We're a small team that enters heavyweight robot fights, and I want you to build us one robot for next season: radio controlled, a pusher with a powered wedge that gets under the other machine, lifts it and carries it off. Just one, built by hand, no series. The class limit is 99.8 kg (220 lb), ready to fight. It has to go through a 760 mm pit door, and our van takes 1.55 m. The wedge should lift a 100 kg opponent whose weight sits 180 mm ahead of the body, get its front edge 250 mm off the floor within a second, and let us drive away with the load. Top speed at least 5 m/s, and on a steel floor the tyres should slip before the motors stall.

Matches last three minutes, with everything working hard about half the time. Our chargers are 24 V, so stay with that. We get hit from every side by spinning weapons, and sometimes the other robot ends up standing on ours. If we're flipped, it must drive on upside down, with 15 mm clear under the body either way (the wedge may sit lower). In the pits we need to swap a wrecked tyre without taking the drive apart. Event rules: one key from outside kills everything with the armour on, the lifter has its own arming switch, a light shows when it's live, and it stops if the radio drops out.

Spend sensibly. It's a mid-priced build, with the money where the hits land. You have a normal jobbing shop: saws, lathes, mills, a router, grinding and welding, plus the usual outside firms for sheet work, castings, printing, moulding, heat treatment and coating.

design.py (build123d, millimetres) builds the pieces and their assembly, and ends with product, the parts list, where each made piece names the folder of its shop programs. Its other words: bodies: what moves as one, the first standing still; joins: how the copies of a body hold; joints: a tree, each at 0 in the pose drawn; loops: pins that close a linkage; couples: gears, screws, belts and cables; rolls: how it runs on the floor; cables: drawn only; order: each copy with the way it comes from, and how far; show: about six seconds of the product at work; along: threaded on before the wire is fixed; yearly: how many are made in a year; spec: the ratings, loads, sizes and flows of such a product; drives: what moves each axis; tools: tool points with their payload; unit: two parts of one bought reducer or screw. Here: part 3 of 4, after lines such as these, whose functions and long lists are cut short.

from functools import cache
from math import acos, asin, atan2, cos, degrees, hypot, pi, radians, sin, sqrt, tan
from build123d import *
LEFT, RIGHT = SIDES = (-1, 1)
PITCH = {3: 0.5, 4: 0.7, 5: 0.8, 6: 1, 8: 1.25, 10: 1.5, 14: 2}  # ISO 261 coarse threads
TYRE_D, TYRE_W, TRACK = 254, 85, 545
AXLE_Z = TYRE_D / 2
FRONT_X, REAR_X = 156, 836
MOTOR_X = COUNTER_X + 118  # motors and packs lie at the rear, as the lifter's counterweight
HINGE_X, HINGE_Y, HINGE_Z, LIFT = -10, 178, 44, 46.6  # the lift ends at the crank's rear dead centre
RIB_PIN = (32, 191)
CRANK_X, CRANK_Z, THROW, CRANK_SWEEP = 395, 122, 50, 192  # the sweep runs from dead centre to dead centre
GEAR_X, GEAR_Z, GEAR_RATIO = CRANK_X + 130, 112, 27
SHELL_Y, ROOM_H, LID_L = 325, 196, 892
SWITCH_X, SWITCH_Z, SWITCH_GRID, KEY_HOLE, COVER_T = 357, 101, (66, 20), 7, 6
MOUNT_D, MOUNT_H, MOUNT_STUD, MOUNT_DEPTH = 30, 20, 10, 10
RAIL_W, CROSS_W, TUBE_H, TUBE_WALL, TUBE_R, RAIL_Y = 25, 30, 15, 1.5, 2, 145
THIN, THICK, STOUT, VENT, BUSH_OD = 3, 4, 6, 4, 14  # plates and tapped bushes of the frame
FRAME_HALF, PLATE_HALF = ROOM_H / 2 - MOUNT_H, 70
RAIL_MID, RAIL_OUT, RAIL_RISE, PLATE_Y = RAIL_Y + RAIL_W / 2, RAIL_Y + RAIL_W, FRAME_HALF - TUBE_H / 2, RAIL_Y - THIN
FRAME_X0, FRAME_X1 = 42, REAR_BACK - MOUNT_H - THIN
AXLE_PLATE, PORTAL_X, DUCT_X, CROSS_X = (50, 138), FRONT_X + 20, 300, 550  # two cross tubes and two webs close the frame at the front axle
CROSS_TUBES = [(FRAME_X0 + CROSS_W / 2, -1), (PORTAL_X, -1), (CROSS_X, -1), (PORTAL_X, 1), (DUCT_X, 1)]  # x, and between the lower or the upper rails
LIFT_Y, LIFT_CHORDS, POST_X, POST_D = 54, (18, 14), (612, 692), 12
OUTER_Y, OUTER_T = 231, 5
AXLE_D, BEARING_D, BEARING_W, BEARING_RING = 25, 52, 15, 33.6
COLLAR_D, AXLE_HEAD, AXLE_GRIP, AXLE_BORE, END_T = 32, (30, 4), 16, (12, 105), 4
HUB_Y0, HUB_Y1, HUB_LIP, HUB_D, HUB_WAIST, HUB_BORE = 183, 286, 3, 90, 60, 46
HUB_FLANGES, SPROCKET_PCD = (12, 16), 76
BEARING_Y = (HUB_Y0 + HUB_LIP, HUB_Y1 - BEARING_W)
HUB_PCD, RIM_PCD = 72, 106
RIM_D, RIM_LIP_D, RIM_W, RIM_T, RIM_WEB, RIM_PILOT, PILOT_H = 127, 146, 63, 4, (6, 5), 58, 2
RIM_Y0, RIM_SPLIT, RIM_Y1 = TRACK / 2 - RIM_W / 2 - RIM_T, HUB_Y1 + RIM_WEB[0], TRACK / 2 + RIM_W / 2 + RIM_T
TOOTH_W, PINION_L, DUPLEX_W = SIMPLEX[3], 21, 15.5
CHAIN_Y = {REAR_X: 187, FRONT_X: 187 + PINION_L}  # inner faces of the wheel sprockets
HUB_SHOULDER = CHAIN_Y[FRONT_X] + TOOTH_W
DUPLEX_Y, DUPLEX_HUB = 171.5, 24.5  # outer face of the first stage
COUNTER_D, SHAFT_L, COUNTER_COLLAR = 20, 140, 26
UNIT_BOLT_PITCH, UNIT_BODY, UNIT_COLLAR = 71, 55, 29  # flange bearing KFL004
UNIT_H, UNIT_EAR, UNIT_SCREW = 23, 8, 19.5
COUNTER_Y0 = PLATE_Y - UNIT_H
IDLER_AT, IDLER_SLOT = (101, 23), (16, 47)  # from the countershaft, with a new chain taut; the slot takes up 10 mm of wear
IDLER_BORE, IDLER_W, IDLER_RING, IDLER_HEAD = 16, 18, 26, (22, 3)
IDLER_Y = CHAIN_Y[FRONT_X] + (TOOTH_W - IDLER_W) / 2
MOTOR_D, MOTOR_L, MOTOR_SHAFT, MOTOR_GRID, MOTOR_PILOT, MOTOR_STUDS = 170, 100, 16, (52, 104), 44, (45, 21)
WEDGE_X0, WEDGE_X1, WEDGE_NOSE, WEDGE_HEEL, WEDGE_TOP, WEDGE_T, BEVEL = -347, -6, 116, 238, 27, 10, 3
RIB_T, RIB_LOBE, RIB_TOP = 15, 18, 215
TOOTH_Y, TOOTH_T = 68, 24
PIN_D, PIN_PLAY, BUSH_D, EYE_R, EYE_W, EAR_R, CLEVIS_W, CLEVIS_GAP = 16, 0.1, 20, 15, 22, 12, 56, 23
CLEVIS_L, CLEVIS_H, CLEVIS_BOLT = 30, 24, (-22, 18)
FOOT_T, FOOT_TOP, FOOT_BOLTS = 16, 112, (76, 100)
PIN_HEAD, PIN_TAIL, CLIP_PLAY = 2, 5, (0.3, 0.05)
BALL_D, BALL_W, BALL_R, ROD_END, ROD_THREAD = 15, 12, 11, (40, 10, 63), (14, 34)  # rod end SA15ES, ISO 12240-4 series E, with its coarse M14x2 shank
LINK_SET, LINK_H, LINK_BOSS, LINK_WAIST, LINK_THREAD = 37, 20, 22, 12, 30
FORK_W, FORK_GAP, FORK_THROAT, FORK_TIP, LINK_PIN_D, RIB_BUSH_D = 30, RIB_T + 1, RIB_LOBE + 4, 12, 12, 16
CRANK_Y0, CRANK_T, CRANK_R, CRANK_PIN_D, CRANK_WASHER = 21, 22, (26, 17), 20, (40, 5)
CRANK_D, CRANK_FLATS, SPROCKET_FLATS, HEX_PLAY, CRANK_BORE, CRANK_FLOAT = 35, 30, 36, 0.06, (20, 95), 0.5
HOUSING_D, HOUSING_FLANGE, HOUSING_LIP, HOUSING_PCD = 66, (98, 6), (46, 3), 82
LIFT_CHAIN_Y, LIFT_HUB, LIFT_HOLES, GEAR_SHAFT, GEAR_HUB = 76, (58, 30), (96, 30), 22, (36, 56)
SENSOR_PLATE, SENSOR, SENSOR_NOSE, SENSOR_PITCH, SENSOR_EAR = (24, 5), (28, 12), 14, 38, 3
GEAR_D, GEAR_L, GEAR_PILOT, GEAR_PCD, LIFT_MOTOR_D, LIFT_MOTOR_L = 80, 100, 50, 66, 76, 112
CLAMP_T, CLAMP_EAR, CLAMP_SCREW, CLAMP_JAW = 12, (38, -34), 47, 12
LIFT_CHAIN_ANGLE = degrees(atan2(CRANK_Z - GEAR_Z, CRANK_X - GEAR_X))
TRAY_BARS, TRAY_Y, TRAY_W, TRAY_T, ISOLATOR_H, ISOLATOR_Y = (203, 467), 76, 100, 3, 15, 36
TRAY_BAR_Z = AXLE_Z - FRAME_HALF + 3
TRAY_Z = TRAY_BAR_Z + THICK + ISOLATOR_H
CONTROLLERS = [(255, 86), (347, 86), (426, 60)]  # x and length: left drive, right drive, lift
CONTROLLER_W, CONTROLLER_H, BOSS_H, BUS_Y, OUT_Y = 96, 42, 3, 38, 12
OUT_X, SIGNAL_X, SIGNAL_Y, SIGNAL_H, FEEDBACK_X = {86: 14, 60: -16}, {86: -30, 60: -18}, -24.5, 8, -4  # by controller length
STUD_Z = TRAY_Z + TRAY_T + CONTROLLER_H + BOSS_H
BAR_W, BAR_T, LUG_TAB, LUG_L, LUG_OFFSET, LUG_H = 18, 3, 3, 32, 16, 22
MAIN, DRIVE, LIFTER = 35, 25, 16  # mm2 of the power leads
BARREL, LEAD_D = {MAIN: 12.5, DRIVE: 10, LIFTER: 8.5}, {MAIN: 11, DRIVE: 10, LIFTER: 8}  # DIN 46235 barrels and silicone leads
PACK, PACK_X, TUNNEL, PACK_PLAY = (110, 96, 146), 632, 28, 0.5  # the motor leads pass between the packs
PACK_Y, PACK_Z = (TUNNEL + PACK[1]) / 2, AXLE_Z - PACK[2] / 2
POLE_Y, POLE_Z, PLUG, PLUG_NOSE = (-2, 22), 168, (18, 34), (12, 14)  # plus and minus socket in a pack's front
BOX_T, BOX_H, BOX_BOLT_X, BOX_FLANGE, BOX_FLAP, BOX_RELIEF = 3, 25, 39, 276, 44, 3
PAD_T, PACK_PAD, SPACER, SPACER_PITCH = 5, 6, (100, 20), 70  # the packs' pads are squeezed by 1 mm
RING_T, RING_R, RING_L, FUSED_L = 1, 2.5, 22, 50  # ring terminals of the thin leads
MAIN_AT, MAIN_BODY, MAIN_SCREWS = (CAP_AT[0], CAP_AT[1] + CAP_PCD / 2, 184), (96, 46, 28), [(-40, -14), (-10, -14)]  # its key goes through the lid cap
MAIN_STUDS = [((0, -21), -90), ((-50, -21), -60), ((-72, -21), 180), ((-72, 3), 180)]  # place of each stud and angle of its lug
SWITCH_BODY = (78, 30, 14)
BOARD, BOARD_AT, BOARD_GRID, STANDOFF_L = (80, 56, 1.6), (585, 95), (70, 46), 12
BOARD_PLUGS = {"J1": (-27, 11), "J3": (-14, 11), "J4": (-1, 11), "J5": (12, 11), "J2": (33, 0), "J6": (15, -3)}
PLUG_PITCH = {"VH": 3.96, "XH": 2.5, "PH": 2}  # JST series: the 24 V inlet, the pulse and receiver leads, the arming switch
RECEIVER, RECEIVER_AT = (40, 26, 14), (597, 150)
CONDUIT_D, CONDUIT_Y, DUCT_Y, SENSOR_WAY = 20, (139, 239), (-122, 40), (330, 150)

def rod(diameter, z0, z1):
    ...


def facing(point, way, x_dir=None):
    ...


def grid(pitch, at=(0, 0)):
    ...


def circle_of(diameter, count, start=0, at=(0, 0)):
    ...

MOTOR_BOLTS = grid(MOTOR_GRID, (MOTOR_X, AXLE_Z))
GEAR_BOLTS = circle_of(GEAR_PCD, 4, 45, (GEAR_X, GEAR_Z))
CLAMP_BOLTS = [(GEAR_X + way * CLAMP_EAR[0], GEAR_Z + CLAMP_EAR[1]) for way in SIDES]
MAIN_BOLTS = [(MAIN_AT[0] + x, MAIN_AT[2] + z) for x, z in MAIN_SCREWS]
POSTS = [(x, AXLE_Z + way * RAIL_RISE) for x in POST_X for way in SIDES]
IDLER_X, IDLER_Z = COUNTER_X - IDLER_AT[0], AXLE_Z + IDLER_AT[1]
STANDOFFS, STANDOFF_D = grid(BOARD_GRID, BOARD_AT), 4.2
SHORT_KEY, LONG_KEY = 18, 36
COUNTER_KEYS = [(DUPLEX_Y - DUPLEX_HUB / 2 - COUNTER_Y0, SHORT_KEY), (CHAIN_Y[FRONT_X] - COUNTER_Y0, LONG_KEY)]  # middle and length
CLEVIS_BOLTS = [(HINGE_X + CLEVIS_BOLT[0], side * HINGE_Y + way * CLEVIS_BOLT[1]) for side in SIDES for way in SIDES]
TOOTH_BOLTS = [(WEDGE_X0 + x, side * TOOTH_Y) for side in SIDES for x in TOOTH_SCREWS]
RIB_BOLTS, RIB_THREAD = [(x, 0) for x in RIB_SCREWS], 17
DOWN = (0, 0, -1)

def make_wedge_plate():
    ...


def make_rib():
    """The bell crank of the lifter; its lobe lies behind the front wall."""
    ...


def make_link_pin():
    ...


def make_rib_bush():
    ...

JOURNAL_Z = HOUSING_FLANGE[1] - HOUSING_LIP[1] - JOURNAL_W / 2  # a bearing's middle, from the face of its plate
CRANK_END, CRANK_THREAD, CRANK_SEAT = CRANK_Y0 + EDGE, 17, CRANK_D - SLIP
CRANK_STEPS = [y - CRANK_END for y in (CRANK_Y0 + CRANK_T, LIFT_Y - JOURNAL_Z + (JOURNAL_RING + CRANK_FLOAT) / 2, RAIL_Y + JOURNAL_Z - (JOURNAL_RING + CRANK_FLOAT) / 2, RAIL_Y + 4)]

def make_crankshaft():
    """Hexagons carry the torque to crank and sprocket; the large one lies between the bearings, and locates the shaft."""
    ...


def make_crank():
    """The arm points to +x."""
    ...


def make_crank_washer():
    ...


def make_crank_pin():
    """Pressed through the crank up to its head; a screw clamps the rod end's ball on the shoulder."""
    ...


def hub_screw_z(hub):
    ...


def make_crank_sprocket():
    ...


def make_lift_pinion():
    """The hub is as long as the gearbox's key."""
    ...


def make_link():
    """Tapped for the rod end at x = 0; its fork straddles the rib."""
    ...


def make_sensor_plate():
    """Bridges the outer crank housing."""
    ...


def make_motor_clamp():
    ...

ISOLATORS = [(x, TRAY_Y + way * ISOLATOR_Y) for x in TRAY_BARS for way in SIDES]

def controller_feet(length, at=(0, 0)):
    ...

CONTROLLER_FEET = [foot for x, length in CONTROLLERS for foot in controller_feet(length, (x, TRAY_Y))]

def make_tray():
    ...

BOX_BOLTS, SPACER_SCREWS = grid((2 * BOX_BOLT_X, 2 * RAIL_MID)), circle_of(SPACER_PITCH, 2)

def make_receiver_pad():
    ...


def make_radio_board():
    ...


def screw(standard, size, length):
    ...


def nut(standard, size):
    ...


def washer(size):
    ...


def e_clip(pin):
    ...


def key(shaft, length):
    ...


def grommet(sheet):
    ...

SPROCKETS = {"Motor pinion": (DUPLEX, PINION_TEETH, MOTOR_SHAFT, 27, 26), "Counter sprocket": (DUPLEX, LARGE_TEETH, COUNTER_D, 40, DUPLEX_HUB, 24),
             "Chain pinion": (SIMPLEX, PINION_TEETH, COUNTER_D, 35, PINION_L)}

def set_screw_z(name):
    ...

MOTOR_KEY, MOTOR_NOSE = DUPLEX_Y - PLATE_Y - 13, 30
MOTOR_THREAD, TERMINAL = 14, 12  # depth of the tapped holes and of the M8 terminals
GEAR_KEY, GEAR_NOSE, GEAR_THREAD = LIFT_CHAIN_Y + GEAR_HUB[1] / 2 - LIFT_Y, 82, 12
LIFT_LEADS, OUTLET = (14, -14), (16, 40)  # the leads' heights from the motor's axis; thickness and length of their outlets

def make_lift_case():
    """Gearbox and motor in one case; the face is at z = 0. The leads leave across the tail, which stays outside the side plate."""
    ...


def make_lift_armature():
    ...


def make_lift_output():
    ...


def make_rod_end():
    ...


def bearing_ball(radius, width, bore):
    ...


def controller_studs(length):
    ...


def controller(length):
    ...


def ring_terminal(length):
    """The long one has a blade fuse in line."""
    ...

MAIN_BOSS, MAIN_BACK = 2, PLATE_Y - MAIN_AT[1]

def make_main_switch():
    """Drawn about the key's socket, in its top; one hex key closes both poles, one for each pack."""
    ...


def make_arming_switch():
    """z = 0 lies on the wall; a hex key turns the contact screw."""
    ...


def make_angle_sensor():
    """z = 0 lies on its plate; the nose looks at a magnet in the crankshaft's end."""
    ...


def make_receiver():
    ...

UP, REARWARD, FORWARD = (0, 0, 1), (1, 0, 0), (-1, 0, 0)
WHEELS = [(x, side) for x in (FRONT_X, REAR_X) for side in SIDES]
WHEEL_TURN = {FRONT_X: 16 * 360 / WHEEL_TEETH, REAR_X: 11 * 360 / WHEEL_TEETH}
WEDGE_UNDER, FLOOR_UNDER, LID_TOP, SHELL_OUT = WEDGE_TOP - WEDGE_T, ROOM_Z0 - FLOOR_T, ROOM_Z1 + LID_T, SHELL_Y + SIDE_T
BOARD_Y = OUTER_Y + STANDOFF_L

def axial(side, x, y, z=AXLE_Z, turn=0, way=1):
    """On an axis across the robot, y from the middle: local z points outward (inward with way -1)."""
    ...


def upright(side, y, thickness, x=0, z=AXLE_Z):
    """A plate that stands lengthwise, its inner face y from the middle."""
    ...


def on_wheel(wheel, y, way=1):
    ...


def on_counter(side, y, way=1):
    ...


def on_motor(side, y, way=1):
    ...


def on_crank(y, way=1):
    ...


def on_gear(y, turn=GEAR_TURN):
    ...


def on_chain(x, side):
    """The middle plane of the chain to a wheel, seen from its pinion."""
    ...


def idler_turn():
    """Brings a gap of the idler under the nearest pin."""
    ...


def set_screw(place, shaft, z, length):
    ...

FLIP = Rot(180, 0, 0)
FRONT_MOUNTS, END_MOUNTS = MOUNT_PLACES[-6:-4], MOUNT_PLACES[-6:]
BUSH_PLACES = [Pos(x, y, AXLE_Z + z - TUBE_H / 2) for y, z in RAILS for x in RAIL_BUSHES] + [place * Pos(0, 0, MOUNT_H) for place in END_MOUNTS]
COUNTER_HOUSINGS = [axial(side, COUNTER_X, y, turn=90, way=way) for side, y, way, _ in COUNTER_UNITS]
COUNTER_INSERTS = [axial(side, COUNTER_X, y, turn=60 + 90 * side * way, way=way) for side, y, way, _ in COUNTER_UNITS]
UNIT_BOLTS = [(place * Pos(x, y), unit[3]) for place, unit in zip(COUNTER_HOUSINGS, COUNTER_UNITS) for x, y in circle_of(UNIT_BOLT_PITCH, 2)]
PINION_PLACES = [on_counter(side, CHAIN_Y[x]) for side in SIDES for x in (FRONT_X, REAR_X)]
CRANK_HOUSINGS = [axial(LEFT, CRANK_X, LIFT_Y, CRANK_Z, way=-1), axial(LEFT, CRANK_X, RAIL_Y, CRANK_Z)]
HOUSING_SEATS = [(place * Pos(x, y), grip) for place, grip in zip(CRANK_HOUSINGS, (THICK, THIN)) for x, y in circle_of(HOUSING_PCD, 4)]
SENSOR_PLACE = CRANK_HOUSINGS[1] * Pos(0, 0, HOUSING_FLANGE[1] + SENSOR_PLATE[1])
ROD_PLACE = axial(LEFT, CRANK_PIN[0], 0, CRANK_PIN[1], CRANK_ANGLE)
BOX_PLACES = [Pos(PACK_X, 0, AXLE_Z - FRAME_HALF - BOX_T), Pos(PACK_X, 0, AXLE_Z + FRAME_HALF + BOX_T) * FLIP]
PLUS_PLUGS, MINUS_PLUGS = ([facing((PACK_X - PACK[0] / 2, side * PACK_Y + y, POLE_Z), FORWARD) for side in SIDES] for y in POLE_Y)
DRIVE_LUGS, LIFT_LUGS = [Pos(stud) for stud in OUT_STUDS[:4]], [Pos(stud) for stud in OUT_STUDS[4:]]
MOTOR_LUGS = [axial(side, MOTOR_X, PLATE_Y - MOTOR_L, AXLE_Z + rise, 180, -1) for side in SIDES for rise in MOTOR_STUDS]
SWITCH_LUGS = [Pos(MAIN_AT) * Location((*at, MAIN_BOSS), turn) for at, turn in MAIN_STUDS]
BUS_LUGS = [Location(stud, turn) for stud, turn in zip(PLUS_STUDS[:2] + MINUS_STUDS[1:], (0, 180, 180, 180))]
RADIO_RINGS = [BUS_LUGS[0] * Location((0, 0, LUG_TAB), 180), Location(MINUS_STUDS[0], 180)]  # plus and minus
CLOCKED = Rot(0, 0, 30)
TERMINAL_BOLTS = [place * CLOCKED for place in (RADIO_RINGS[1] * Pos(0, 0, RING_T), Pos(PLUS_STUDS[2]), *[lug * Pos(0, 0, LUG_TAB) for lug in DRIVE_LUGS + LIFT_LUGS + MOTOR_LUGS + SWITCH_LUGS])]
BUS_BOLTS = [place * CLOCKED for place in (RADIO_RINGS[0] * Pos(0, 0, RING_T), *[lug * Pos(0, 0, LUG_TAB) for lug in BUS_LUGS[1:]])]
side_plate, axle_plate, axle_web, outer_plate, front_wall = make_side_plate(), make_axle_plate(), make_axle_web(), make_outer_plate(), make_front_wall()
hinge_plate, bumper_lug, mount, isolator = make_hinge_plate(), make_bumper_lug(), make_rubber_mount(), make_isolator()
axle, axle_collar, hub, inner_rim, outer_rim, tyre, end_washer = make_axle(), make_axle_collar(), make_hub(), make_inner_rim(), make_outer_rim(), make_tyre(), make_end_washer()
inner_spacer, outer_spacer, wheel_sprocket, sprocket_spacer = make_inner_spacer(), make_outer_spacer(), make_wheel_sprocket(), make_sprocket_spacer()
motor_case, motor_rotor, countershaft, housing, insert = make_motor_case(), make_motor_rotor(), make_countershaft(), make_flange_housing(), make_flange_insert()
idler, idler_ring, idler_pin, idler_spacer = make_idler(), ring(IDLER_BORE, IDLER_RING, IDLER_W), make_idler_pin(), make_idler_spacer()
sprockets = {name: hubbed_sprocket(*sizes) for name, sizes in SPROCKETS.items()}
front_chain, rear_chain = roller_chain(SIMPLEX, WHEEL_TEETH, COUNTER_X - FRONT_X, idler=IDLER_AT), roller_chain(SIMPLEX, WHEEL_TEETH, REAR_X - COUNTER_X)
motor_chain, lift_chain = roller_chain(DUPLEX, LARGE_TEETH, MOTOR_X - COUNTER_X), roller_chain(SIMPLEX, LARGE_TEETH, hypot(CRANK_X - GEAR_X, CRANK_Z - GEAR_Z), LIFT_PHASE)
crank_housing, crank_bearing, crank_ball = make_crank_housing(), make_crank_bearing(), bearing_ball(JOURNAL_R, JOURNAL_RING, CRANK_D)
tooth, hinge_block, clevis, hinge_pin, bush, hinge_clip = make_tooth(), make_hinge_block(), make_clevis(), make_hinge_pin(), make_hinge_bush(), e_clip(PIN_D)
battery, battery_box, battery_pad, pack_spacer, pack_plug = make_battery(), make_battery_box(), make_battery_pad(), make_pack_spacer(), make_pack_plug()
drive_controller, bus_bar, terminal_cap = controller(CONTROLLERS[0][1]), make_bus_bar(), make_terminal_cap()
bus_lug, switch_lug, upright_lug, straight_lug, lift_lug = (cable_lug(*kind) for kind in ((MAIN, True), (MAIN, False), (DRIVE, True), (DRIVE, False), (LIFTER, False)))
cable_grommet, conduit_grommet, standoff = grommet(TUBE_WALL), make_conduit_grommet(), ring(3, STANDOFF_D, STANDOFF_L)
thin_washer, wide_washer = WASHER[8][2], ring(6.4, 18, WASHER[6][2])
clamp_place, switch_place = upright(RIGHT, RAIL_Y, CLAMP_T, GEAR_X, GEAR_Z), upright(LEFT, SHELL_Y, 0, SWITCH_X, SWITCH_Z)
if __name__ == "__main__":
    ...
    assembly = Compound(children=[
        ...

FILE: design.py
        *[on_wheel(wheel, BEARING_Y[0] + BEARING_W) * outer_spacer for wheel in WHEELS],  # Outer spacer
        *[on_wheel(wheel, CHAIN_Y[wheel[0]]) * wheel_sprocket for wheel in WHEELS],  # Wheel sprocket
        *[on_wheel(wheel, HUB_SHOULDER - PINION_L) * sprocket_spacer for wheel in WHEELS[2:]],  # Sprocket spacer
        *[on_wheel(wheel, CHAIN_Y[FRONT_X]) * Pos(x, y) * FLIP * screw("ISO4762", 6, 20) for wheel in WHEELS[:2] for x, y in circle_of(SPROCKET_PCD, 6, 30)],  # Front sprocket screw
        *[on_wheel(wheel, CHAIN_Y[REAR_X]) * Pos(x, y) * FLIP * screw("ISO4762", 6, 40) for wheel in WHEELS[2:] for x, y in circle_of(SPROCKET_PCD, 6, 30)],  # Rear sprocket screw
        *[on_wheel(wheel, RIM_Y0) * inner_rim for wheel in WHEELS],  # Inner rim
        *[on_wheel(wheel, RIM_SPLIT) * outer_rim for wheel in WHEELS],  # Outer rim
        *[on_wheel(wheel, TRACK / 2) * Rot(0, 0, (-90 - WHEEL_TURN[wheel[0]]) * -wheel[1]) * tyre for wheel in WHEELS],  # Tyre
        *[on_wheel(wheel, RIM_SPLIT + RIM_WEB[1]) * Pos(x, y) * screw("ISO4762", 5, 12) for wheel in WHEELS for x, y in circle_of(RIM_PCD, 3)],  # Rim screw
        *[on_wheel(wheel, RIM_SPLIT + RIM_WEB[1]) * Pos(x, y) * screw("ISO4017", 8, 25) for wheel in WHEELS for x, y in circle_of(HUB_PCD, 3)],  # Hub bolt
        *[on_wheel(wheel, HUB_Y1) * end_washer for wheel in WHEELS],  # End washer
        *[on_wheel(wheel, HUB_Y1 + END_T) * screw("ISO4017", 10, 20) for wheel in WHEELS],  # End bolt
        # drive
        *[axial(side, MOTOR_X, PLATE_Y, turn=90) * motor_case for side in SIDES],  # Drive motor
        *[on_motor(side, PLATE_Y) * motor_rotor for side in SIDES],  # Drive rotor
        *[axial(side, x, RAIL_Y, z) * washer(8) for side in SIDES for x, z in MOTOR_BOLTS],  # Motor washer
        *[axial(side, x, RAIL_Y + thin_washer, z) * screw("ISO7380", 8, 16) for side in SIDES for x, z in MOTOR_BOLTS],  # Motor screw
        *[on_motor(side, PLATE_Y + MOTOR_KEY) * key(MOTOR_SHAFT, SHORT_KEY) for side in SIDES],  # Motor key
        *[on_motor(side, DUPLEX_Y, -1) * sprockets["Motor pinion"] for side in SIDES],  # Motor pinion
        *[on_counter(side, COUNTER_Y0) * countershaft for side in SIDES],  # Countershaft
        *[on_counter(side, COUNTER_Y0 + COUNTER_KEYS[0][0]) * key(COUNTER_D, SHORT_KEY) for side in SIDES],  # Short key
        *[on_counter(side, COUNTER_Y0 + COUNTER_KEYS[1][0]) * key(COUNTER_D, LONG_KEY) for side in SIDES],  # Long key
        *[on_counter(side, DUPLEX_Y, -1) * sprockets["Counter sprocket"] for side in SIDES],  # Counter sprocket
        *[place * sprockets["Chain pinion"] for place in PINION_PLACES],  # Chain pinion
        *[set_screw(on_motor(side, DUPLEX_Y, -1), MOTOR_SHAFT, set_screw_z("Motor pinion"), 6) * screw("ISO4026", 6, 6) for side in SIDES],  # Motor set screw
        *[set_screw(on_counter(side, DUPLEX_Y, -1), COUNTER_D, set_screw_z("Counter sprocket"), 8) * screw("ISO4026", 6, 8) for side in SIDES],  # Counter set screw
        *[set_screw(place, COUNTER_D, set_screw_z("Chain pinion"), 6) * screw("ISO4026", 6, 6) for place in PINION_PLACES],  # Pinion set screw
        *[place * housing for place in COUNTER_HOUSINGS],  # Counter bearing
        *[place * insert for place in COUNTER_INSERTS],  # Counter bearing ring
        *[set_screw(place, COUNTER_D, UNIT_SCREW, 5) * screw("ISO4026", 5, 5) for place in COUNTER_INSERTS],  # Bearing set screw
        *[place * Pos(0, 0, -grip) * FLIP * screw("ISO7380", 8, 25) for place, grip in UNIT_BOLTS],  # Bearing screw
        *[place * Pos(0, 0, UNIT_EAR) * nut("ISO7040", 8) for place, _ in UNIT_BOLTS],  # Bearing nut
        *[axial(side, MOTOR_X, DUPLEX_Y - DUPLEX_W / 2, turn=180) * motor_chain for side in SIDES],  # Motor chain
        *[on_chain(FRONT_X, side) * front_chain for side in SIDES],  # Wheel chain
        *[on_chain(REAR_X, side) * rear_chain for side in SIDES],  # Rear chain
        *[upright(side, OUTER_Y, OUTER_T) * outer_plate for side in SIDES],  # Outer plate
        *[axial(side, x, OUTER_Y + OUTER_T, z) * screw("ISO7380", 6, 16) for side in SIDES for x, z in POSTS],  # Post screw
        *[on_chain(FRONT_X, side) * Location(IDLER_AT, idler_turn()) * idler for side in SIDES],  # Idler
        *[axial(side, IDLER_X, IDLER_Y, IDLER_Z) * idler_ring for side in SIDES],  # Idler ring
        *[axial(side, IDLER_X, IDLER_Y, IDLER_Z) * idler_pin for side in SIDES],  # Idler pin
        *[axial(side, IDLER_X, IDLER_Y + IDLER_W, IDLER_Z) * idler_spacer for side in SIDES],  # Idler spacer
        *[axial(side, IDLER_X, OUTER_Y + OUTER_T, IDLER_Z) * washer(8) for side in SIDES],  # Idler washer
        *[axial(side, IDLER_X, OUTER_Y + OUTER_T + thin_washer, IDLER_Z) * screw("ISO4017", 8, 20) for side in SIDES],  # Idler screw
        # lifter
        on_gear(LIFT_Y, 0) * make_lift_case(),  # Lift motor-1
        on_gear(LIFT_Y) * make_lift_armature(),  # Lift armature-1
        on_gear(LIFT_Y) * make_lift_output(),  # Lift output-1
        *[axial(LEFT, x, LIFT_Y + THICK, z) * screw("ISO4762", 6, 14) for x, z in GEAR_BOLTS],  # Gearbox screw
        clamp_place * make_motor_clamp(),  # Motor clamp-1
        *[axial(RIGHT, x, RAIL_Y + CLAMP_T, z) * screw("ISO4762", 6, 25) for x, z in CLAMP_BOLTS],  # Clamp screw
        *[axial(RIGHT, x, PLATE_Y, z, way=-1) * nut("ISO7040", 6) for x, z in CLAMP_BOLTS],  # Clamp nut
        clamp_place * facing((-CLAMP_JAW, CLAMP_SCREW + 1, CLAMP_T / 2), FORWARD) * screw("ISO4762", 5, 25),  # Pinch screw-1
        on_gear(LIFT_Y + GEAR_KEY) * key(GEAR_SHAFT, GEAR_HUB[1]),  # Lift key-1
        on_gear(LIFT_CHAIN_Y) * make_lift_pinion(),  # Lift pinion-1
        set_screw(on_gear(LIFT_CHAIN_Y), GEAR_SHAFT, hub_screw_z(GEAR_HUB), 6) * screw("ISO4026", 6, 6),  # Lift set screw-1
        *[place * crank_housing for place in CRANK_HOUSINGS],  # Crank housing
        *[place * Pos(0, 0, JOURNAL_Z) * crank_bearing for place in CRANK_HOUSINGS],  # Crank bearing
        *[place * Pos(0, 0, JOURNAL_Z) * crank_ball for place in CRANK_HOUSINGS],  # Crank bearing ring
        *[place * Pos(0, 0, HOUSING_FLANGE[1]) * screw("ISO10642", 5, 20) for place, _ in HOUSING_SEATS[:4] + HOUSING_SEATS[5::2]],  # Housing screw
        *[place * Pos(0, 0, -grip) * FLIP * nut("ISO7040", 5) for place, grip in HOUSING_SEATS],  # Housing nut
        on_crank(CRANK_END) * make_crankshaft(),  # Crankshaft-1
        on_crank(LIFT_CHAIN_Y) * make_crank_sprocket(),  # Crank sprocket-1
        set_screw(on_crank(LIFT_CHAIN_Y), SPROCKET_FLATS, hub_screw_z(LIFT_HUB), 10) * screw("ISO4026", 6, 10),  # Crank set screw-1
        on_crank(CRANK_Y0) * make_crank(),  # Crank-1
        on_crank(CRANK_Y0, -1) * make_crank_washer(),  # Crank washer-1
        on_crank(CRANK_Y0 - CRANK_WASHER[1], -1) * screw("ISO10642", 8, 20),  # Crank screw-1
        on_crank(CRANK_Y0 + CRANK_T, -1) * Pos(THROW, 0) * make_crank_pin(),  # Crank pin-1
        axial(LEFT, GEAR_X, LIFT_CHAIN_Y + TOOTH_W / 2, GEAR_Z, LIFT_CHAIN_ANGLE) * lift_chain,  # Lift chain-1
        on_crank(CRANK_END + CRANK_STEPS[-1], -1) * rod(CRANK_BORE[0] - PIN_PLAY, 0, 8),  # Sensor magnet-1

        SENSOR_PLACE * Pos(0, 0, -SENSOR_PLATE[1]) * make_sensor_plate(),  # Sensor plate-1
        *[SENSOR_PLACE * Pos(x, y) * screw("ISO7380", 5, 25) for x, y in circle_of(HOUSING_PCD, 2)],  # Sensor plate screw
        SENSOR_PLACE * make_angle_sensor(),  # Angle sensor-1
        *[SENSOR_PLACE * Pos(x, y, SENSOR_EAR) * screw("ISO4762", 3, 8) for x, y in circle_of(SENSOR_PITCH, 2)],  # Sensor screw
        ROD_PLACE * Pos(LINK_SET, LINK_H / 2) * Rot(90, 0, 0) * make_link(),  # Link-1
        ROD_PLACE * make_rod_end(),  # Rod end-1
        ROD_PLACE * bearing_ball(BALL_R, BALL_W, BALL_D),  # Rod end ball-1
        ROD_PLACE * facing((LINK_SET, 0, 0), FORWARD) * nut("ISO4035", ROD_THREAD[0]),  # Link nut-1
        ROD_PLACE * FLIP * Pos(0, 0, BALL_W / 2) * wide_washer,  # Link washer-1
        ROD_PLACE * FLIP * Pos(0, 0, BALL_W / 2 + thin_washer) * screw("ISO7380", 6, 12),  # Link screw-1
        axial(RIGHT, RIB_PIN[0], FORK_W / 2, RIB_PIN[1], way=-1) * make_link_pin(),  # Link pin-1
        axial(LEFT, RIB_PIN[0], FORK_W / 2 + CLIP_PLAY[0] + CLIP_PLAY[1] / 2, RIB_PIN[1], 180) * e_clip(LINK_PIN_D),  # Link clip-1
        axial(RIGHT, RIB_PIN[0], -RIB_T / 2, RIB_PIN[1]) * make_rib_bush(),  # Rib bush-1
        *[facing((HINGE_X, side * HINGE_Y + EYE_W / 2, HINGE_Z), (0, -1, 0), REARWARD) * hinge_block for side in SIDES],  # Hinge block
        *[axial(side, HINGE_X, HINGE_Y - EYE_W / 2, HINGE_Z) * bush for side in SIDES],  # Hinge bush
        *[facing((FRAME_X0, side * HINGE_Y, z), REARWARD, UP) * screw("ISO4017", 10, 20) for side in SIDES for z in FOOT_BOLTS],  # Hinge bolt
        Pos(0, 0, WEDGE_UNDER) * make_wedge_plate(),  # Wedge plate-1
        upright(RIGHT, -RIB_T / 2, RIB_T, z=0) * make_rib(),  # Rib-1
        *[upright(side, TOOTH_Y - TOOTH_T / 2, TOOTH_T, WEDGE_X0, WEDGE_TOP) * tooth for side in SIDES],  # Tooth
        *[upright(side, HINGE_Y - CLEVIS_W / 2, CLEVIS_W, HINGE_X, HINGE_Z) * clevis for side in SIDES],  # Clevis
        *[facing((x, y, WEDGE_UNDER), DOWN) * screw("ISO10642", 8, 25) for x, y in RIB_BOLTS],  # Rib screw
        *[facing((x, y, WEDGE_UNDER), DOWN) * screw("ISO10642", 6, 18) for x, y in TOOTH_BOLTS],  # Tooth screw
        *[facing((x, y, WEDGE_UNDER), DOWN) * screw("ISO10642", 8, 45) for x, y in CLEVIS_BOLTS],  # Clevis screw
        *[Pos(x, y, WEDGE_TOP + CLEVIS_H) * CLOCKED * nut("ISO7040", 8) for x, y in CLEVIS_BOLTS],  # Clevis nut
        *[axial(side, HINGE_X, HINGE_Y + CLEVIS_W / 2, HINGE_Z, way=-1) * hinge_pin for side in SIDES],  # Hinge pin
        *[axial(side, HINGE_X, HINGE_Y - CLEVIS_W / 2 - CLIP_PLAY[0] - CLIP_PLAY[1] / 2, HINGE_Z, -90, -1) * hinge_clip for side in SIDES],  # Hinge clip
        # electrics
        *[Pos(x, y, TRAY_BAR_Z + THICK) * isolator for x, y in ISOLATORS],  # Isolator
        Pos(0, 0, TRAY_Z) * make_tray(),  # Tray-1
        *[Pos(x, y, TRAY_Z + TRAY_T) * screw("ISO7380", 4, 8) for x, y in ISOLATORS],  # Tray screw
        *[Pos(x, TRAY_Y, TRAY_Z + TRAY_T) * drive_controller for x, _ in CONTROLLERS[:2]],  # Drive controller
        Pos(CONTROLLERS[2][0], TRAY_Y, TRAY_Z + TRAY_T) * controller(CONTROLLERS[2][1]),  # Lift controller-1
        *[facing((x, y, TRAY_Z), DOWN) * screw("ISO7380", 4, 10) for x, y in CONTROLLER_FEET],  # Controller screw
        *[Pos(0, TRAY_Y + way * BUS_Y, STUD_Z) * bus_bar for way in SIDES],  # Bus bar
        *[place * battery_box for place in BOX_PLACES],  # Battery box
        *[place * Pos(x, y) * FLIP * screw("ISO7380", 8, 16) for place in BOX_PLACES for x, y in BOX_BOLTS],  # Box bolt
        *[place * Pos(0, 0, BOX_T + SPACER[1] / 2) * pack_spacer for place in BOX_PLACES],  # Pack spacer
        *[place * Pos(x, y) * FLIP * screw("ISO7380", 5, 20) for place in BOX_PLACES for x, y in SPACER_SCREWS],  # Box screw
        *[place * Pos(0, side * PACK_Y, BOX_T) * battery_pad for place in BOX_PLACES for side in SIDES],  # Battery pad
        *[Pos(PACK_X, side * PACK_Y, PACK_Z) * battery for side in SIDES],  # Battery
        *[place * pack_plug for place in PLUS_PLUGS],  # Plus plug
        *[place * pack_plug for place in MINUS_PLUGS],  # Minus plug
        Pos(MAIN_AT) * make_main_switch(),  # Main switch-1
        *[axial(RIGHT, x, RAIL_Y, z) * screw("ISO7380", 6, 12) for x, z in MAIN_BOLTS],  # Main switch screw
        switch_place * make_arming_switch(),  # Arming switch-1
        *[place * bus_lug for place in BUS_LUGS],  # Bus lug
        *[place * switch_lug for place in SWITCH_LUGS],  # Switch lug
        *[place * upright_lug for place in DRIVE_LUGS],  # Upright lug
        *[place * straight_lug for place in MOTOR_LUGS],  # Straight lug
        *[place * lift_lug for place in LIFT_LUGS],  # Lift lug
        RADIO_RINGS[0] * ring_terminal(FUSED_L),  # Radio fuse-1
        RADIO_RINGS[1] * ring_terminal(RING_L),  # Ring terminal-1
        *[place * screw("ISO4017", 8, 12) for place in TERMINAL_BOLTS],  # Terminal bolt
        *[place * screw("ISO4017", 8, 16) for place in BUS_BOLTS],  # Bus bolt
        *[place * terminal_cap for place in TERMINAL_BOLTS + BUS_BOLTS],  # Terminal cap
        axial(LEFT, SENSOR_WAY[0], PLATE_Y, SENSOR_WAY[1]) * grommet(THIN),  # Inner grommet-1
        *[Pos(DUCT_X, y, AXLE_Z + FRAME_HALF - TUBE_H) * cable_grommet for y in DUCT_Y],  # Cable grommet
        *[axial(LEFT, DUCT_X, y, way=way) * conduit_grommet for y, way in zip(CONDUIT_Y, (1, -1))],  # Outer grommet
        *[axial(LEFT, x, OUTER_Y, z) * standoff for x, z in STANDOFFS],  # Standoff
        upright(LEFT, BOARD_Y, 0, *BOARD_AT) * make_radio_board(),  # Radio board-1
        *[axial(LEFT, x, BOARD_Y + BOARD[2], z) * screw("ISO7045", 3, 6) for x, z in STANDOFFS],  # Board screw
        upright(LEFT, OUTER_Y + OUTER_T, 0, *RECEIVER_AT) * make_receiver_pad(),  # Receiver pad-1
        upright(LEFT, OUTER_Y + OUTER_T + PAD_T, 0, *RECEIVER_AT) * make_receiver(),  # Receiver-1
    ])


# ---------------------------------------------------------------- wiring
# 24 V rail, 560 A and 960 A for 10 s: two 10 Ah packs (280 A, 480 A for 10 s, a 300 A fuse inside each) in parallel at the bus bars.
#   Each pack: plus plug > 35 mm2 lead > its own pole of the main switch > 35 mm2 lead > plus bus bar; minus bus bar > 35 mm2 lead > minus plug.
#   The main switch is the stop: it cuts every drive and the radio. The packs are unplugged and lifted out to be charged.
# The three controllers limit their currents to 300 A each, 900 A in all; rated, at 90 and 80 % efficiency, the motors take 2 x 185 + 117 = 487 A.
# Left and right drive motor: first and second 300 A controller on the bus bars, two 25 mm2 leads each. They brake electrically and feed their own fans.
# Lift motor: the 120 A (300 A for 1 s) controller, two 16 mm2 leads, which reach the motor's tail through a window of the side plate and leave the tray free to float.
#   It runs as a servo on the crank's angle sensor, which it feeds by a three-core lead:
#   the stick sets the angle, from the front dead centre (wedge down) to the rear one (wedge up, held without current), and the motor holds any angle between.
#   Up and down, the controller sets the crank's speed by its angle from the front dead centre, so that a 100 kg load doesn't tip the robot:
#   23 rpm / cos(angle / 2) as far as 144 degrees, and 74 rpm beyond.
# 5 V rail, 1 A: the radio board's converter, fed from the bus bars through a 2 A fuse; it supplies the receiver and the power light.
# Signals: receiver > five-core lead > radio board > one pulse and ground lead to each controller. The arming switch on the left wall breaks the lifter's pulse;
#   its two-core lead hangs in a loop and unplugs at the board, so that the wall can float and come off.
# The 24 V lead ends in a JST VH plug and the arming switch's in a JST PH; neither fits the JST XH sockets of the pulse leads.
# The thin leads cross the left front chain in the steel conduit, and the lifter in the rear upper cross tube.
# Lugs are sleeved with heat-shrink, and leads are tied to each other and to the frame; neither is drawn

def lead(diameter, finish, *corners):
    """A lead on the frame through these corners, each bent to a little over three diameters."""
    points = [Vector(corner) for corner in corners]
    runs = [(b - a).normalized() for a, b in zip(points, points[1:])]
    through = [(points[0], runs[0])]
    for corner, before, after in zip(points[1:], runs, runs[1:]):
        reach = 3.15 * diameter * tan(radians(before.get_angle(after) / 2))
        through += [(corner - before * reach, before), (corner + after * reach, after)]
    through.append((points[-1], runs[-1]))
    return {"d": diameter, "finish": finish, "through": [["frame", [round(v, 2) for v in point], [round(v, 4) for v in way]] for point, way in through]}


def barrel(place, section, standing=False):
    """The mouth of a lug; z points along its lead."""
    return place * (Pos(LUG_OFFSET, 0, LUG_H) if standing else facing((LUG_L, 0, BARREL[section] / 2 + 0.2), REARWARD))


def crimp(place, length):
    return tuple((place * Pos(length, 0, RING_R + 0.2)).position)


def power_routes():
    """Section, colour, first mouth, straight from it, corners, straight to the second mouth, second mouth."""
    plus, minus = ([place * Pos(0, 0, PLUG[1]) for place in plugs] for plugs in (PLUS_PLUGS, MINUS_PLUGS))
    bus, switch = [barrel(place, MAIN, True) for place in BUS_LUGS], [barrel(place, MAIN) for place in SWITCH_LUGS]
    drive, motor = [barrel(place, DRIVE, True) for place in DRIVE_LUGS], [barrel(place, DRIVE) for place in MOTOR_LUGS]
    lift, tail = [barrel(place, LIFTER) for place in LIFT_LUGS], GEAR_L + LIFT_MOTOR_L - LIFT_Y
    exits = [facing((GEAR_X - OUTLET[1] / 2, tail + OUTLET[0] / 2, GEAR_Z + rise), FORWARD) for rise in LIFT_LEADS]

    def tunnel(side, z):
        return [(PACK_X + way * (PACK[0] / 2 + 2), side * TUNNEL / 4, z) for way in SIDES]

    low, high = POLE_Z - 8, POLE_Z + 5
    return [
        (MAIN, "red", plus[0], 33, [], 84, switch[0]),
        (MAIN, "red", plus[1], 20, [], 24, switch[1]),
        (MAIN, "red", switch[2], 25, [], 9, bus[1]),
        (MAIN, "red", switch[3], 16, [(320, 118, 177)], 16, bus[0]),
        (MAIN, "black", minus[0], 14, [], 47, bus[3]),
        (MAIN, "black", minus[1], 43, [(396, 62, 203)], 25, bus[2]),
        (DRIVE, "black", drive[0], 35, [(432, 48, 163), *tunnel(LEFT, low)], 11, motor[1]),
        (DRIVE, "red", drive[1], 30, [(433, 43, 182), *tunnel(LEFT, high)], 10, motor[0]),
        (DRIVE, "black", drive[2], 17, [(404, 63, 177), *tunnel(RIGHT, low)], 11, motor[3]),
        (DRIVE, "red", drive[3], 18, [(408, 78, 180), *tunnel(RIGHT, high)], 10, motor[2]),
        (LIFTER, "black", lift[0], 43, [], 48, exits[0]),
        (LIFTER, "red", lift[1], 31, [], 48, exits[1])]


def thin_leads():
    face, outside, duct, top = -BOARD_Y - BOARD[2], -BOARD_Y - 18, AXLE_Z + RAIL_RISE, STUD_Z - BOSS_H + SIGNAL_H
    arm, mouth = -OUTER_Y - OUTER_T - 1.5, -CONDUIT_Y[1] - 10
    plugs = {name: (BOARD_AT[0] + x, BOARD_AT[1] + z) for name, (x, z) in BOARD_PLUGS.items()}
    sockets = [(x + SIGNAL_X[length], TRAY_Y + SIGNAL_Y, top) for x, length in CONTROLLERS]
    rings = [[crimp(place, length + 10), crimp(place, length)] for place, length in zip(RADIO_RINGS, (FUSED_L, RING_L))]
    ends = [((plugs["J1"][0] - PLUG_PITCH["VH"] / 2, plugs["J1"][1]), "red silicone", 158, [(rings[0][0][0], DUCT_Y[1], 158)], rings[0]),
            ((plugs["J1"][0] + PLUG_PITCH["VH"] / 2, plugs["J1"][1]), "black silicone", 150, [], rings[1]),
            (plugs["J4"], "blue plastic", 142, [], sockets[:1]), (plugs["J5"], "blue plastic", 140, [], sockets[1:2]), (plugs["J3"], "blue plastic", 146, [(340, sockets[2][1], 146)], sockets[2:])]
    leads = []
    for k, ((x, z), colour, height, way, end) in enumerate(ends):
        lane, layer = DUCT_X + 2.4 * (k - 2), 2.6 * (4 - k)
        along = [(at, y - layer, AXLE_Z) for at, y in ((x, outside), (545, outside), (495, arm), (350, arm), (322, mouth), (lane, mouth))]
        leads.append(lead(2.2, colour, (x, face, z), (x, outside - layer, z), *along, (lane, DUCT_Y[0], AXLE_Z), (lane, DUCT_Y[0], duct + 2),
                          (lane, DUCT_Y[1], duct + 2), (lane, DUCT_Y[1], height), *way, (*end[0][:2], height), *end))
    start, (x, z), end = (CRANK_X, -RAIL_MID - 5, CRANK_Z + SENSOR[0] / 2), SENSOR_WAY, (CONTROLLERS[2][0] + FEEDBACK_X, TRAY_Y + SIGNAL_Y, top)
    up, down = DUCT_Y[0] + 3.5, DUCT_Y[1] - 3.5
    leads.append(lead(2.5, "grey plastic", start, (*start[:2], z), (x, start[1], z), (x, up, z), (DUCT_X, up, z), (DUCT_X, up, duct - 1), (DUCT_X, down, duct - 1),
                      (DUCT_X, down, z), (318, down, z), (340, end[1] - 3, z), (end[0], end[1] - 3, z), (*end[:2], top + 8), end))
    (x, z), socket = plugs["J2"], (RECEIVER_AT[0] + 6 - RECEIVER[0] / 2, -OUTER_Y - OUTER_T - PAD_T - RECEIVER[2] + 2, RECEIVER_AT[1])
    leads.append(lead(4, "blue plastic", (x, face, z), (x, outside - 20, z), (socket[0], outside - 20, socket[2]), socket))
    (x, z), end = plugs["J6"], (SWITCH_X + SWITCH_BODY[0] / 2, SWITCH_BODY[2] / 2 - SHELL_Y, SWITCH_Z)
    leads.append(lead(3, "black plastic", (x, face, z), (x, outside - 20, z), (x - 40, outside - 30, 45), (end[0] + 70, outside - 30, 45), (end[0] + 20, *end[1:]), end))
    return leads


def cables():
    return [lead(LEAD_D[section], f"{colour} silicone", start.position, (start * Pos(0, 0, out)).position, *corners, (end * Pos(0, 0, back)).position, end.position)
            for section, colour, start, out, corners, back, end in power_routes()] + thin_leads()


# ---------------------------------------------------------------- product

def copies(name, count, group=0):
    """The names of count copies: the first so many, or a later group of that size."""
    return [f"{name}-{group * count + k + 1}" for k in range(count)]


def one(name, index=0):
    return f"{name}-{index + 1}"


def thread(size, start, end, male=False, pitch=None):
    return {"male": male, "d": size, "pitch": pitch or PITCH[size], "from": list(start), "to": list(end)}


def made(name, material, finish, **more):
    return {name: {"folder": name.lower().replace(" ", "_"), "material": material, "finish": finish, **more}}


def bought(name, what, finish, material=None, grams=None, **more):
    return {name: {"bought": what, "finish": finish, **({"material": material, "grams": grams} if material else {}), **more}}


TITANIUM = "titanium grade 2"
FRAME_STEEL = "structural steel S355"
ALLOY, AL_6061, AL_7075 = "alloy steel 42CrMo4", "aluminium 6061-T6", "aluminium 7075-T6"
BLACK, BRIGHT, FRAME_PAINT, DARK_ANODISED, SCALED = "blackened steel", "zinc steel", "black paint", "#1e1e20 anodised", "#403d38 titanium"
DRIVE_MOTOR = "brushed disc motor 24 V 4 kW 3000 rpm"
LIFT_MOTOR = "brushed motor 24 V 2.24 kW 6000 rpm with planetary gearbox 27:1"


def pieces():
    listed = {}
    for names, material, finish in (
            (("Rail", "Frame bush", "Side plate", "Axle plate", "Axle web", "Axle sleeve", "Cross tube", "Hinge plate", "Rear bulkhead", "Lift plate", "Tray bar", "Conduit", "Mount lug", "Post"), FRAME_STEEL, FRAME_PAINT),
            (("Rear wall", "Rear flange"), "structural steel S355", FRAME_PAINT),
            (("Lid",), TITANIUM, "#a08c58 titanium"), (("Front wall", "Front flange", "Floor tab", "Bumper"), TITANIUM, SCALED), (("Corner flange", "Bumper lug"), TITANIUM, "titanium"),
            (("Floor",), "PC", "#26241f plastic"), (("Left wall", "Right wall"), "PC", "#3a332b smoked clear"), (("Edge angle",), "aluminium 6063-T6", "aluminium"),
            (("Lid cap", "Switch cover", "Hub", "Inner spacer", "Outer spacer", "Sprocket spacer", "Idler spacer", "Motor clamp", "Sensor plate", "Tray"), AL_6061, "aluminium"),
            (("Outer plate", "Inner rim", "Outer rim"), AL_6061, DARK_ANODISED), (("Battery box",), "aluminium 5052-H32", "aluminium"),
            (("Wedge plate", "Rib", "Wheel sprocket", "Crank sprocket", "Crank housing", "Idler pin", "Link"), AL_7075, "aluminium"),
            (("Axle", "Countershaft", "Crankshaft", "Crank pin"), ALLOY, "steel"), (("Hinge block", "Hinge pin", "Link pin", "Clevis", "Crank", "Lift pinion"), ALLOY, BLACK), (("Tooth",), ALLOY, "#7a4a14 steel"),
            (("End washer", "Axle collar", "Crank washer"), "steel C45", BLACK), (("Hinge bush", "Rib bush"), "phosphor bronze", "bronze"), (("Pack spacer",), "HDPE", "black plastic"),
            (("Bus bar",), "copper", "orange paint"), (("Battery pad", "Receiver pad"), "foam", "dark grey foam"), (("Radio board",), "FR4", "blue plastic")):
        for name in names:
            listed |= made(name, material, finish)
    # Screws in tapped holes and the mounts' studs have a nylon locking patch, terminal bolts a serrated washer; neither is drawn
    for what, finish, names in (
            ("ISO7380 M6x10", BLACK, ["Lid screw"]), ("ISO7380 M6x16", BLACK, ["Floor screw", "Post screw"]), ("ISO7089 M6", BLACK, ["Wall washer"]), ("ISO7380 M6x20", BLACK, ["Wall screw"]),
            ("ISO10642 M5x12", BRIGHT, ["Cap screw"]), ("ISO7380 M4x25", BRIGHT, ["Switch screw"]), ("ISO7380 M8x16", BLACK, ["Floor mount screw", "Motor screw", "Box bolt"]),
            ("ISO7380 M8x14", BRIGHT, ["Front mount screw", "Rear mount screw"]), ("ISO7380 M8x12", BRIGHT, ["Lid mount screw"]), ("CLINCH M5", BRIGHT, ["Cap nut"]), ("ISO7380 M5x20", BLACK, ["Box screw"]),
            ("ISO7089 M8", BRIGHT, ["Floor washer", "Motor washer", "Idler washer"]), ("ISO7040 M8", BRIGHT, ["Bearing nut", "Clevis nut"]), ("CLINCH M6", BRIGHT, ["Clinch nut"]),
            ("BEARING 6205", "steel", ["Wheel bearing inner", "Wheel bearing outer"]), ("ISO4762 M6x20", BLACK, ["Front sprocket screw"]), ("ISO4762 M6x40", BLACK, ["Rear sprocket screw"]),
            ("ISO4762 M5x12", BRIGHT, ["Rim screw"]), ("ISO4017 M8x25", BRIGHT, ["Hub bolt"]), ("ISO4017 M10x20", BLACK, ["End bolt", "Hinge bolt"]),
            ("ISO4026 M6x6", BLACK, ["Motor set screw", "Pinion set screw", "Lift set screw"]), ("ISO4026 M6x8", BLACK, ["Counter set screw"]), ("ISO4026 M6x10", BLACK, ["Crank set screw"]),
            ("ISO4026 M5x5", BLACK, ["Bearing set screw"]), ("ISO7380 M8x25", BLACK, ["Bearing screw"]), ("ISO4017 M8x20", BRIGHT, ["Idler screw"]),
            ("ISO4762 M6x14", BLACK, ["Gearbox screw"]), ("ISO4762 M6x25", BLACK, ["Clamp screw"]), ("ISO7040 M6", BRIGHT, ["Clamp nut"]), ("ISO4762 M5x25", BLACK, ["Pinch screw"]),
            ("ISO10642 M5x20", BLACK, ["Housing screw"]), ("ISO7040 M5", BRIGHT, ["Housing nut"]), ("ISO7380 M5x25", BLACK, ["Sensor plate screw"]), ("ISO4762 M3x8", BLACK, ["Sensor screw"]),
            ("ISO10642 M8x20", BLACK, ["Crank screw"]), ("ISO4035 M14", BRIGHT, ["Link nut"]), ("ISO7380 M6x12", BLACK, ["Link screw", "Main switch screw"]), ("DIN6799 10", BLACK, ["Link clip"]),
            ("ISO10642 M8x25", BLACK, ["Rib screw"]), ("ISO10642 M6x18", BLACK, ["Tooth screw"]), ("ISO10642 M8x45", BRIGHT, ["Clevis screw"]), ("DIN6799 12", BLACK, ["Hinge clip"]),
            ("ISO7380 M4x8", BLACK, ["Tray screw"]), ("ISO7380 M4x10", BLACK, ["Controller screw"]), ("ISO4017 M8x12", BRIGHT, ["Terminal bolt"]), ("ISO4017 M8x16", BRIGHT, ["Bus bolt"]),
            ("STANDOFF M3x12", BRIGHT, ["Standoff"]), ("ISO7045 M3x6", BRIGHT, ["Board screw"])):
        for name in names:
            listed |= bought(name, what, finish)
    # Stock sprockets; their supplier shortens, bores and lightens them to order
    for name, what, grams in (("Motor pinion", "duplex sprocket 06B-2, 12 teeth, bore 16 with keyway", 100), ("Counter sprocket", "duplex sprocket 06B-2, 36 teeth, bore 20 with keyway", 730),
                              ("Chain pinion", "sprocket 08B-1, 12 teeth, bore 20 with keyway", 140)):
        _, _, shaft, hub, *_ = SPROCKETS[name]
        listed |= bought(name, what, BLACK, "steel", grams, threads=[thread(6, (0, hub / 2, set_screw_z(name)), (0, shaft / 2, set_screw_z(name)))])
    for name, (_, length), what, grams in (("Drive controller", CONTROLLERS[0], "brushed motor controller 24 V 300 A with current limit and fan", 650),
                                           ("Lift controller", CONTROLLERS[2], "reversing brushed motor controller 24 V 120 A, 300 A peak, with current limit, speed ramp by position and position feedback input", 350)):
        top = CONTROLLER_H + BOSS_H
        listed |= bought(name, what, "#1f5fa8 paint", "aluminium", grams, threads=[thread(8, (x, y, top), (x, y, top - TERMINAL)) for x, y in controller_studs(length)]
                         + [thread(4, (x, y, 0), (x, y, 8)) for x, y in controller_feet(length)])
    unit, idler = "sealed flange ball bearing KFL004, bore 20", "idler sprocket 08B-1, 16 teeth, on a sealed ball bearing, bore 16"
    journal, rod_end = "sealed spherical plain bearing GE35ES-2RS, ISO 12240-1", "rod end SA15ES, bore 15, M14x2 male (coarse), ISO 12240-4 series E"
    for entry in (
            bought("Tyre", "foam-filled block tyre 254 x 85 for a 5 inch split rim", "black rubber", "rubber NR", 1600),
            bought("Rubber mount", "rubber mount 30 x 20, M8 male and female", "black rubber", "rubber NR", 40,
                   threads=[thread(8, (0, 0, 0), (0, 0, MOUNT_DEPTH)), thread(8, (0, 0, MOUNT_H), (0, 0, MOUNT_H + MOUNT_STUD), True)]),
            bought("Isolator", "rubber mount 15 x 15, M4 male and female", "black rubber", "rubber NR", 8,
                   threads=[thread(4, (0, 0, ISOLATOR_H), (0, 0, ISOLATOR_H - 6)), thread(4, (0, 0, 0), (0, 0, -6), True)]),
            bought("Drive motor", DRIVE_MOTOR, "#2b2b2e paint", "steel", 4800, threads=[thread(8, (x, y, 0), (x, y, -MOTOR_THREAD)) for x, y in grid(MOTOR_GRID[::-1])]
                   + [thread(8, (x, 0, -MOTOR_L), (x, 0, TERMINAL - MOTOR_L)) for x in MOTOR_STUDS]),
            bought("Drive rotor", DRIVE_MOTOR, "copper", "steel", 2200),
            bought("Lift motor", LIFT_MOTOR, "black paint", "steel", 1900, threads=[thread(6, (x, y, 0), (x, y, -GEAR_THREAD)) for x, y in circle_of(GEAR_PCD, 4, 45)]),
            bought("Lift armature", LIFT_MOTOR, "copper", "steel", 600), bought("Lift output", LIFT_MOTOR, "steel", "steel", 920),
            bought("Motor chain", "roller chain 06B-2, 50 links", BLACK, "steel", 350), bought("Lift chain", "roller chain 08B-1, 46 links", BLACK, "steel", 400),
            bought("Wheel chain", "roller chain 08B-1, 100 links", BLACK, "steel", 880), bought("Rear chain", "roller chain 08B-1, 48 links", BLACK, "steel", 420),
            bought("Idler", idler, BRIGHT, "steel", 110), bought("Idler ring", idler, "steel", "steel", 40),
            bought("Counter bearing", unit, "zinc", "zinc", 110),
            bought("Counter bearing ring", unit, "steel", "steel", 55, threads=[thread(5, (0, UNIT_COLLAR / 2, UNIT_SCREW), (0, COUNTER_D / 2, UNIT_SCREW))]),
            bought("Crank bearing", journal, BLACK, "steel", 115), bought("Crank bearing ring", journal, "steel", "steel", 115),
            bought("Motor key", "parallel key DIN 6885 A 5x5x18", "steel", "steel", 3), bought("Short key", "parallel key DIN 6885 A 6x6x18", "steel", "steel", 5),
            bought("Long key", "parallel key DIN 6885 A 6x6x36", "steel", "steel", 10), bought("Lift key", "parallel key DIN 6885 A 6x6x56", "steel", "steel", 15),
            bought("Rod end", rod_end, BRIGHT, "steel", 115, threads=[thread(ROD_THREAD[0], (ROD_END[2] - ROD_THREAD[1], 0, 0), (ROD_END[2], 0, 0), True)]),
            bought("Rod end ball", rod_end, "steel", "steel", 15),
            bought("Angle sensor", "contactless absolute angle sensor 5 V, 360 degrees", "black plastic", "PA6", 15),
            bought("Sensor magnet", "magnet for the angle sensor, in a plug for a 20 mm bore", "aluminium", "aluminium", 7),
            bought("Battery", "LiFePO4 battery pack 24 V 10 Ah of 8 high-rate pouch cells in a rigid shell, 280 A, 480 A for 10 s, with 300 A fuse, protection board, thermistor and touch-proof sockets", "#1f4f9e plastic", "lithium cells", 2700),
            *[bought(f"{pole} plug", f"touch-proof latching battery plug 350 A, keyed {pole.lower()}, for 35 mm2", finish, "copper", 30) for pole, finish in (("Plus", "red plastic"), ("Minus", "black plastic"))],
            *[bought(name, "wide washer ISO 7093 for M6", BRIGHT, "steel", 2.8) for name in ("Wide washer", "Link washer")],
            bought("Radio fuse", "ring terminal M8 with in-line blade fuse 2 A", "black plastic", "PA6", 10), bought("Ring terminal", "crimp ring terminal M8", "tin", "copper", 2),
            bought("Main switch", "two-pole main disconnect switch 48 V, 500 A a pole, with brass inserts, worked by a hex key", "#1f5fa8 plastic", "PA6", 380,
                   threads=[thread(6, (x, MAIN_BACK, z), (x, MAIN_BACK - TERMINAL, z)) for x, z in MAIN_SCREWS] + [thread(8, (*at, MAIN_BOSS), (*at, MAIN_BOSS - TERMINAL)) for at, _ in MAIN_STUDS]),
            bought("Arming switch", "switch 24 V 5 A with brass inserts, worked by a hex key", "#1f5fa8 plastic", "PA6", 40, threads=[thread(4, (x, y, 0), (x, y, -10)) for x, y in grid(SWITCH_GRID)]),
            *[bought(name, f"crimp cable lug M8 for {section} mm2{shape}", "tin", "copper", grams) for name, section, shape, grams in (
                ("Bus lug", MAIN, ", 90 degrees", 16), ("Switch lug", MAIN, "", 16), ("Upright lug", DRIVE, ", 90 degrees", 13), ("Straight lug", DRIVE, "", 13), ("Lift lug", LIFTER, "", 11))],
            bought("Terminal cap", "push-on insulating cap for an M8 hexagon head", "black rubber", "TPE", 1),
            *[bought(name, f"rubber grommet 14 x 18 for {seat}", "black rubber", "rubber", 2) for name, seat in (("Inner grommet", "3 mm sheet"), ("Cable grommet", "1.5 mm sheet"), ("Outer grommet", "a conduit's end"))],
            bought("Receiver", "radio receiver 2.4 GHz 5 V 0.4 W with failsafe", "black plastic", "ABS", 15)):
        listed |= entry
    return listed


WHEEL_NAMES = ["front left wheel", "front right wheel", "rear left wheel", "rear right wheel"]
SIDE_NAMES = ["left", "right"]


def sprocket_screws(k):
    return copies("Front sprocket screw", 6, k) if k < 2 else copies("Rear sprocket screw", 6, k - 2)


def bodies():
    listed = {"frame": copies("Rail", 4)}  # with it goes the shell, which floats on its rubber
    for k, name in enumerate(WHEEL_NAMES):
        listed[name] = ([one(piece, k) for piece in ("Hub", "Outer spacer", "Wheel sprocket", "Inner rim", "Outer rim", "Tyre")] + [one("Sprocket spacer", k - 2)] * (k > 1)
                        + copies("Wheel bearing outer", 2, k) + sprocket_screws(k) + copies("Rim screw", 3, k) + copies("Hub bolt", 3, k))
    for k, side in enumerate(SIDE_NAMES):
        listed[f"{side} countershaft"] = ([one(piece, k) for piece in ("Countershaft", "Short key", "Long key", "Counter sprocket", "Counter set screw")]
                                          + [name for piece in ("Chain pinion", "Pinion set screw", "Counter bearing ring", "Bearing set screw") for name in copies(piece, 2, k)])
        listed[f"{side} rotor"] = [one(piece, k) for piece in ("Drive rotor", "Motor key", "Motor pinion", "Motor set screw")]
        listed[f"{side} idler"] = [one("Idler", k)]
    return listed | {
        "lift rotor": ["Lift armature-1"], "lift pinion": ["Lift output-1", "Lift key-1", "Lift pinion-1", "Lift set screw-1"],
        "crank": ["Crankshaft-1", "Crank sprocket-1", "Crank set screw-1", "Crank-1", "Crank washer-1", "Crank screw-1", "Crank pin-1", "Rod end ball-1", "Link washer-1", "Link screw-1",
                  "Sensor magnet-1", *copies("Crank bearing ring", 2)],
        "link": ["Link-1", "Rod end-1", "Link nut-1", "Link pin-1", "Link clip-1"],
        "wedge": ["Wedge plate-1", "Rib-1", "Rib bush-1", *copies("Tooth", 2), *copies("Clevis", 2), *copies("Rib screw", 4), *copies("Tooth screw", 4),
                  *copies("Clevis screw", 4), *copies("Clevis nut", 4), *copies("Hinge pin", 2), *copies("Hinge clip", 2)]}


LIVE_BOLTS = copies("Terminal bolt", len(TERMINAL_BOLTS)) + copies("Bus bolt", len(BUS_BOLTS))
END_BUSHES = copies("Frame bush", len(BUSH_PLACES))[-len(END_MOUNTS):]


def joins():
    tubes = copies("Cross tube", len(CROSS_TUBES))
    welds = [("Lift plate-1", other) for other in (*tubes, *copies("Tray bar", 2))]  # TIG throughout
    welds += [("Rail-3", bar) for bar in copies("Tray bar", 2)] + [("Side plate-1", "Conduit-1")] + [("Rear bulkhead-1", name) for name in END_BUSHES[2:]]
    for k in range(2):
        for n, rail in enumerate(copies("Rail", 2, k)):
            welds += [(rail, other) for other in (one("Side plate", k), one("Axle plate", k), one("Axle plate", k + 2), one("Axle web", k), one("Hinge plate", k), "Rear bulkhead-1",
                                                  *(tubes[3:] if n else tubes[:3]), *copies("Frame bush", 4, 2 * k + n), *copies("Mount lug", 2, 2 * k + n), *copies("Post", 4, k)[n::2])]
        welds += [(one("Hinge plate", k), other) for other in (one("Side plate", k), END_BUSHES[k])] + [("Rear bulkhead-1", other) for other in (one("Side plate", k), one("Axle plate", k + 2))]
        welds += [(one("Axle web", k), other) for other in (one("Side plate", k), one("Axle plate", k))]
        welds += [(one("Axle sleeve", n), plate) for n in (k, k + 2) for plate in (one("Side plate", k), one("Axle plate", n))]
        welds += [(one("Front wall", k), other) for other in (one("Front flange", k), one("Corner flange", k), *copies("Floor tab", 2, k))]
        welds += [("Rear wall-1", one("Rear flange", k)), ("Bumper-1", one("Bumper lug", k))]
    presses = [(one("Edge angle", k), name) for k in range(4) for name in copies("Clinch nut", 12, k)] + [(one("Hub", k), name) for k in range(4) for name in copies("Wheel bearing outer", 2, k)]
    presses += [(one(outer, k), one(inner, k)) for k in range(2) for outer, inner in (("Hinge block", "Hinge bush"), ("Crank housing", "Crank bearing"), ("Battery", "Plus plug"), ("Battery", "Minus plug"))]
    presses += [("Outer plate-1", name) for name in copies("Standoff", 4)] + [("Lid-1", name) for name in copies("Cap nut", 2)] + [("Conduit-1", name) for name in copies("Outer grommet", 2)]
    presses += [("Rib-1", "Rib bush-1"), ("Crank-1", "Crank pin-1"), *zip(copies("Axle sleeve", 4), copies("Axle", 4)), *zip(LIVE_BOLTS, copies("Terminal cap", len(LIVE_BOLTS)))]
    presses += [(one("Tyre", k), one("Inner rim", k)) for k in range(4)]  # stretched on; the rim's halves also squeeze its foot from 68 mm to the width drawn
    taped = [("Receiver pad-1", "Outer plate-1"), ("Receiver-1", "Receiver pad-1")]  # double-sided tape
    taped += [(pad, one("Battery box", k)) for k in range(2) for pad in copies("Battery pad", 2, k)]
    kinds = {"weld": welds, "press": presses, "clamp": [("Motor clamp-1", "Lift motor-1")], "glue": taped + [("Crankshaft-1", "Sensor magnet-1")]}
    return [[*pair, kind] for kind, pairs in kinds.items() for pair in pairs]


def put(names, way, travel=60, **more):
    return {"put": [names] if isinstance(names, str) else names, "from": list(way), "travel": travel, **more}


def by(names, *moves):
    return {"put": [names] if isinstance(names, str) else names, "path": [list(move) for move in moves]}


def first(*names):
    return {"put": list(names)}


def way_of(place, axis=UP):
    return tuple(round(v, 4) for v in (place * Pos(axis)).position - place.position)
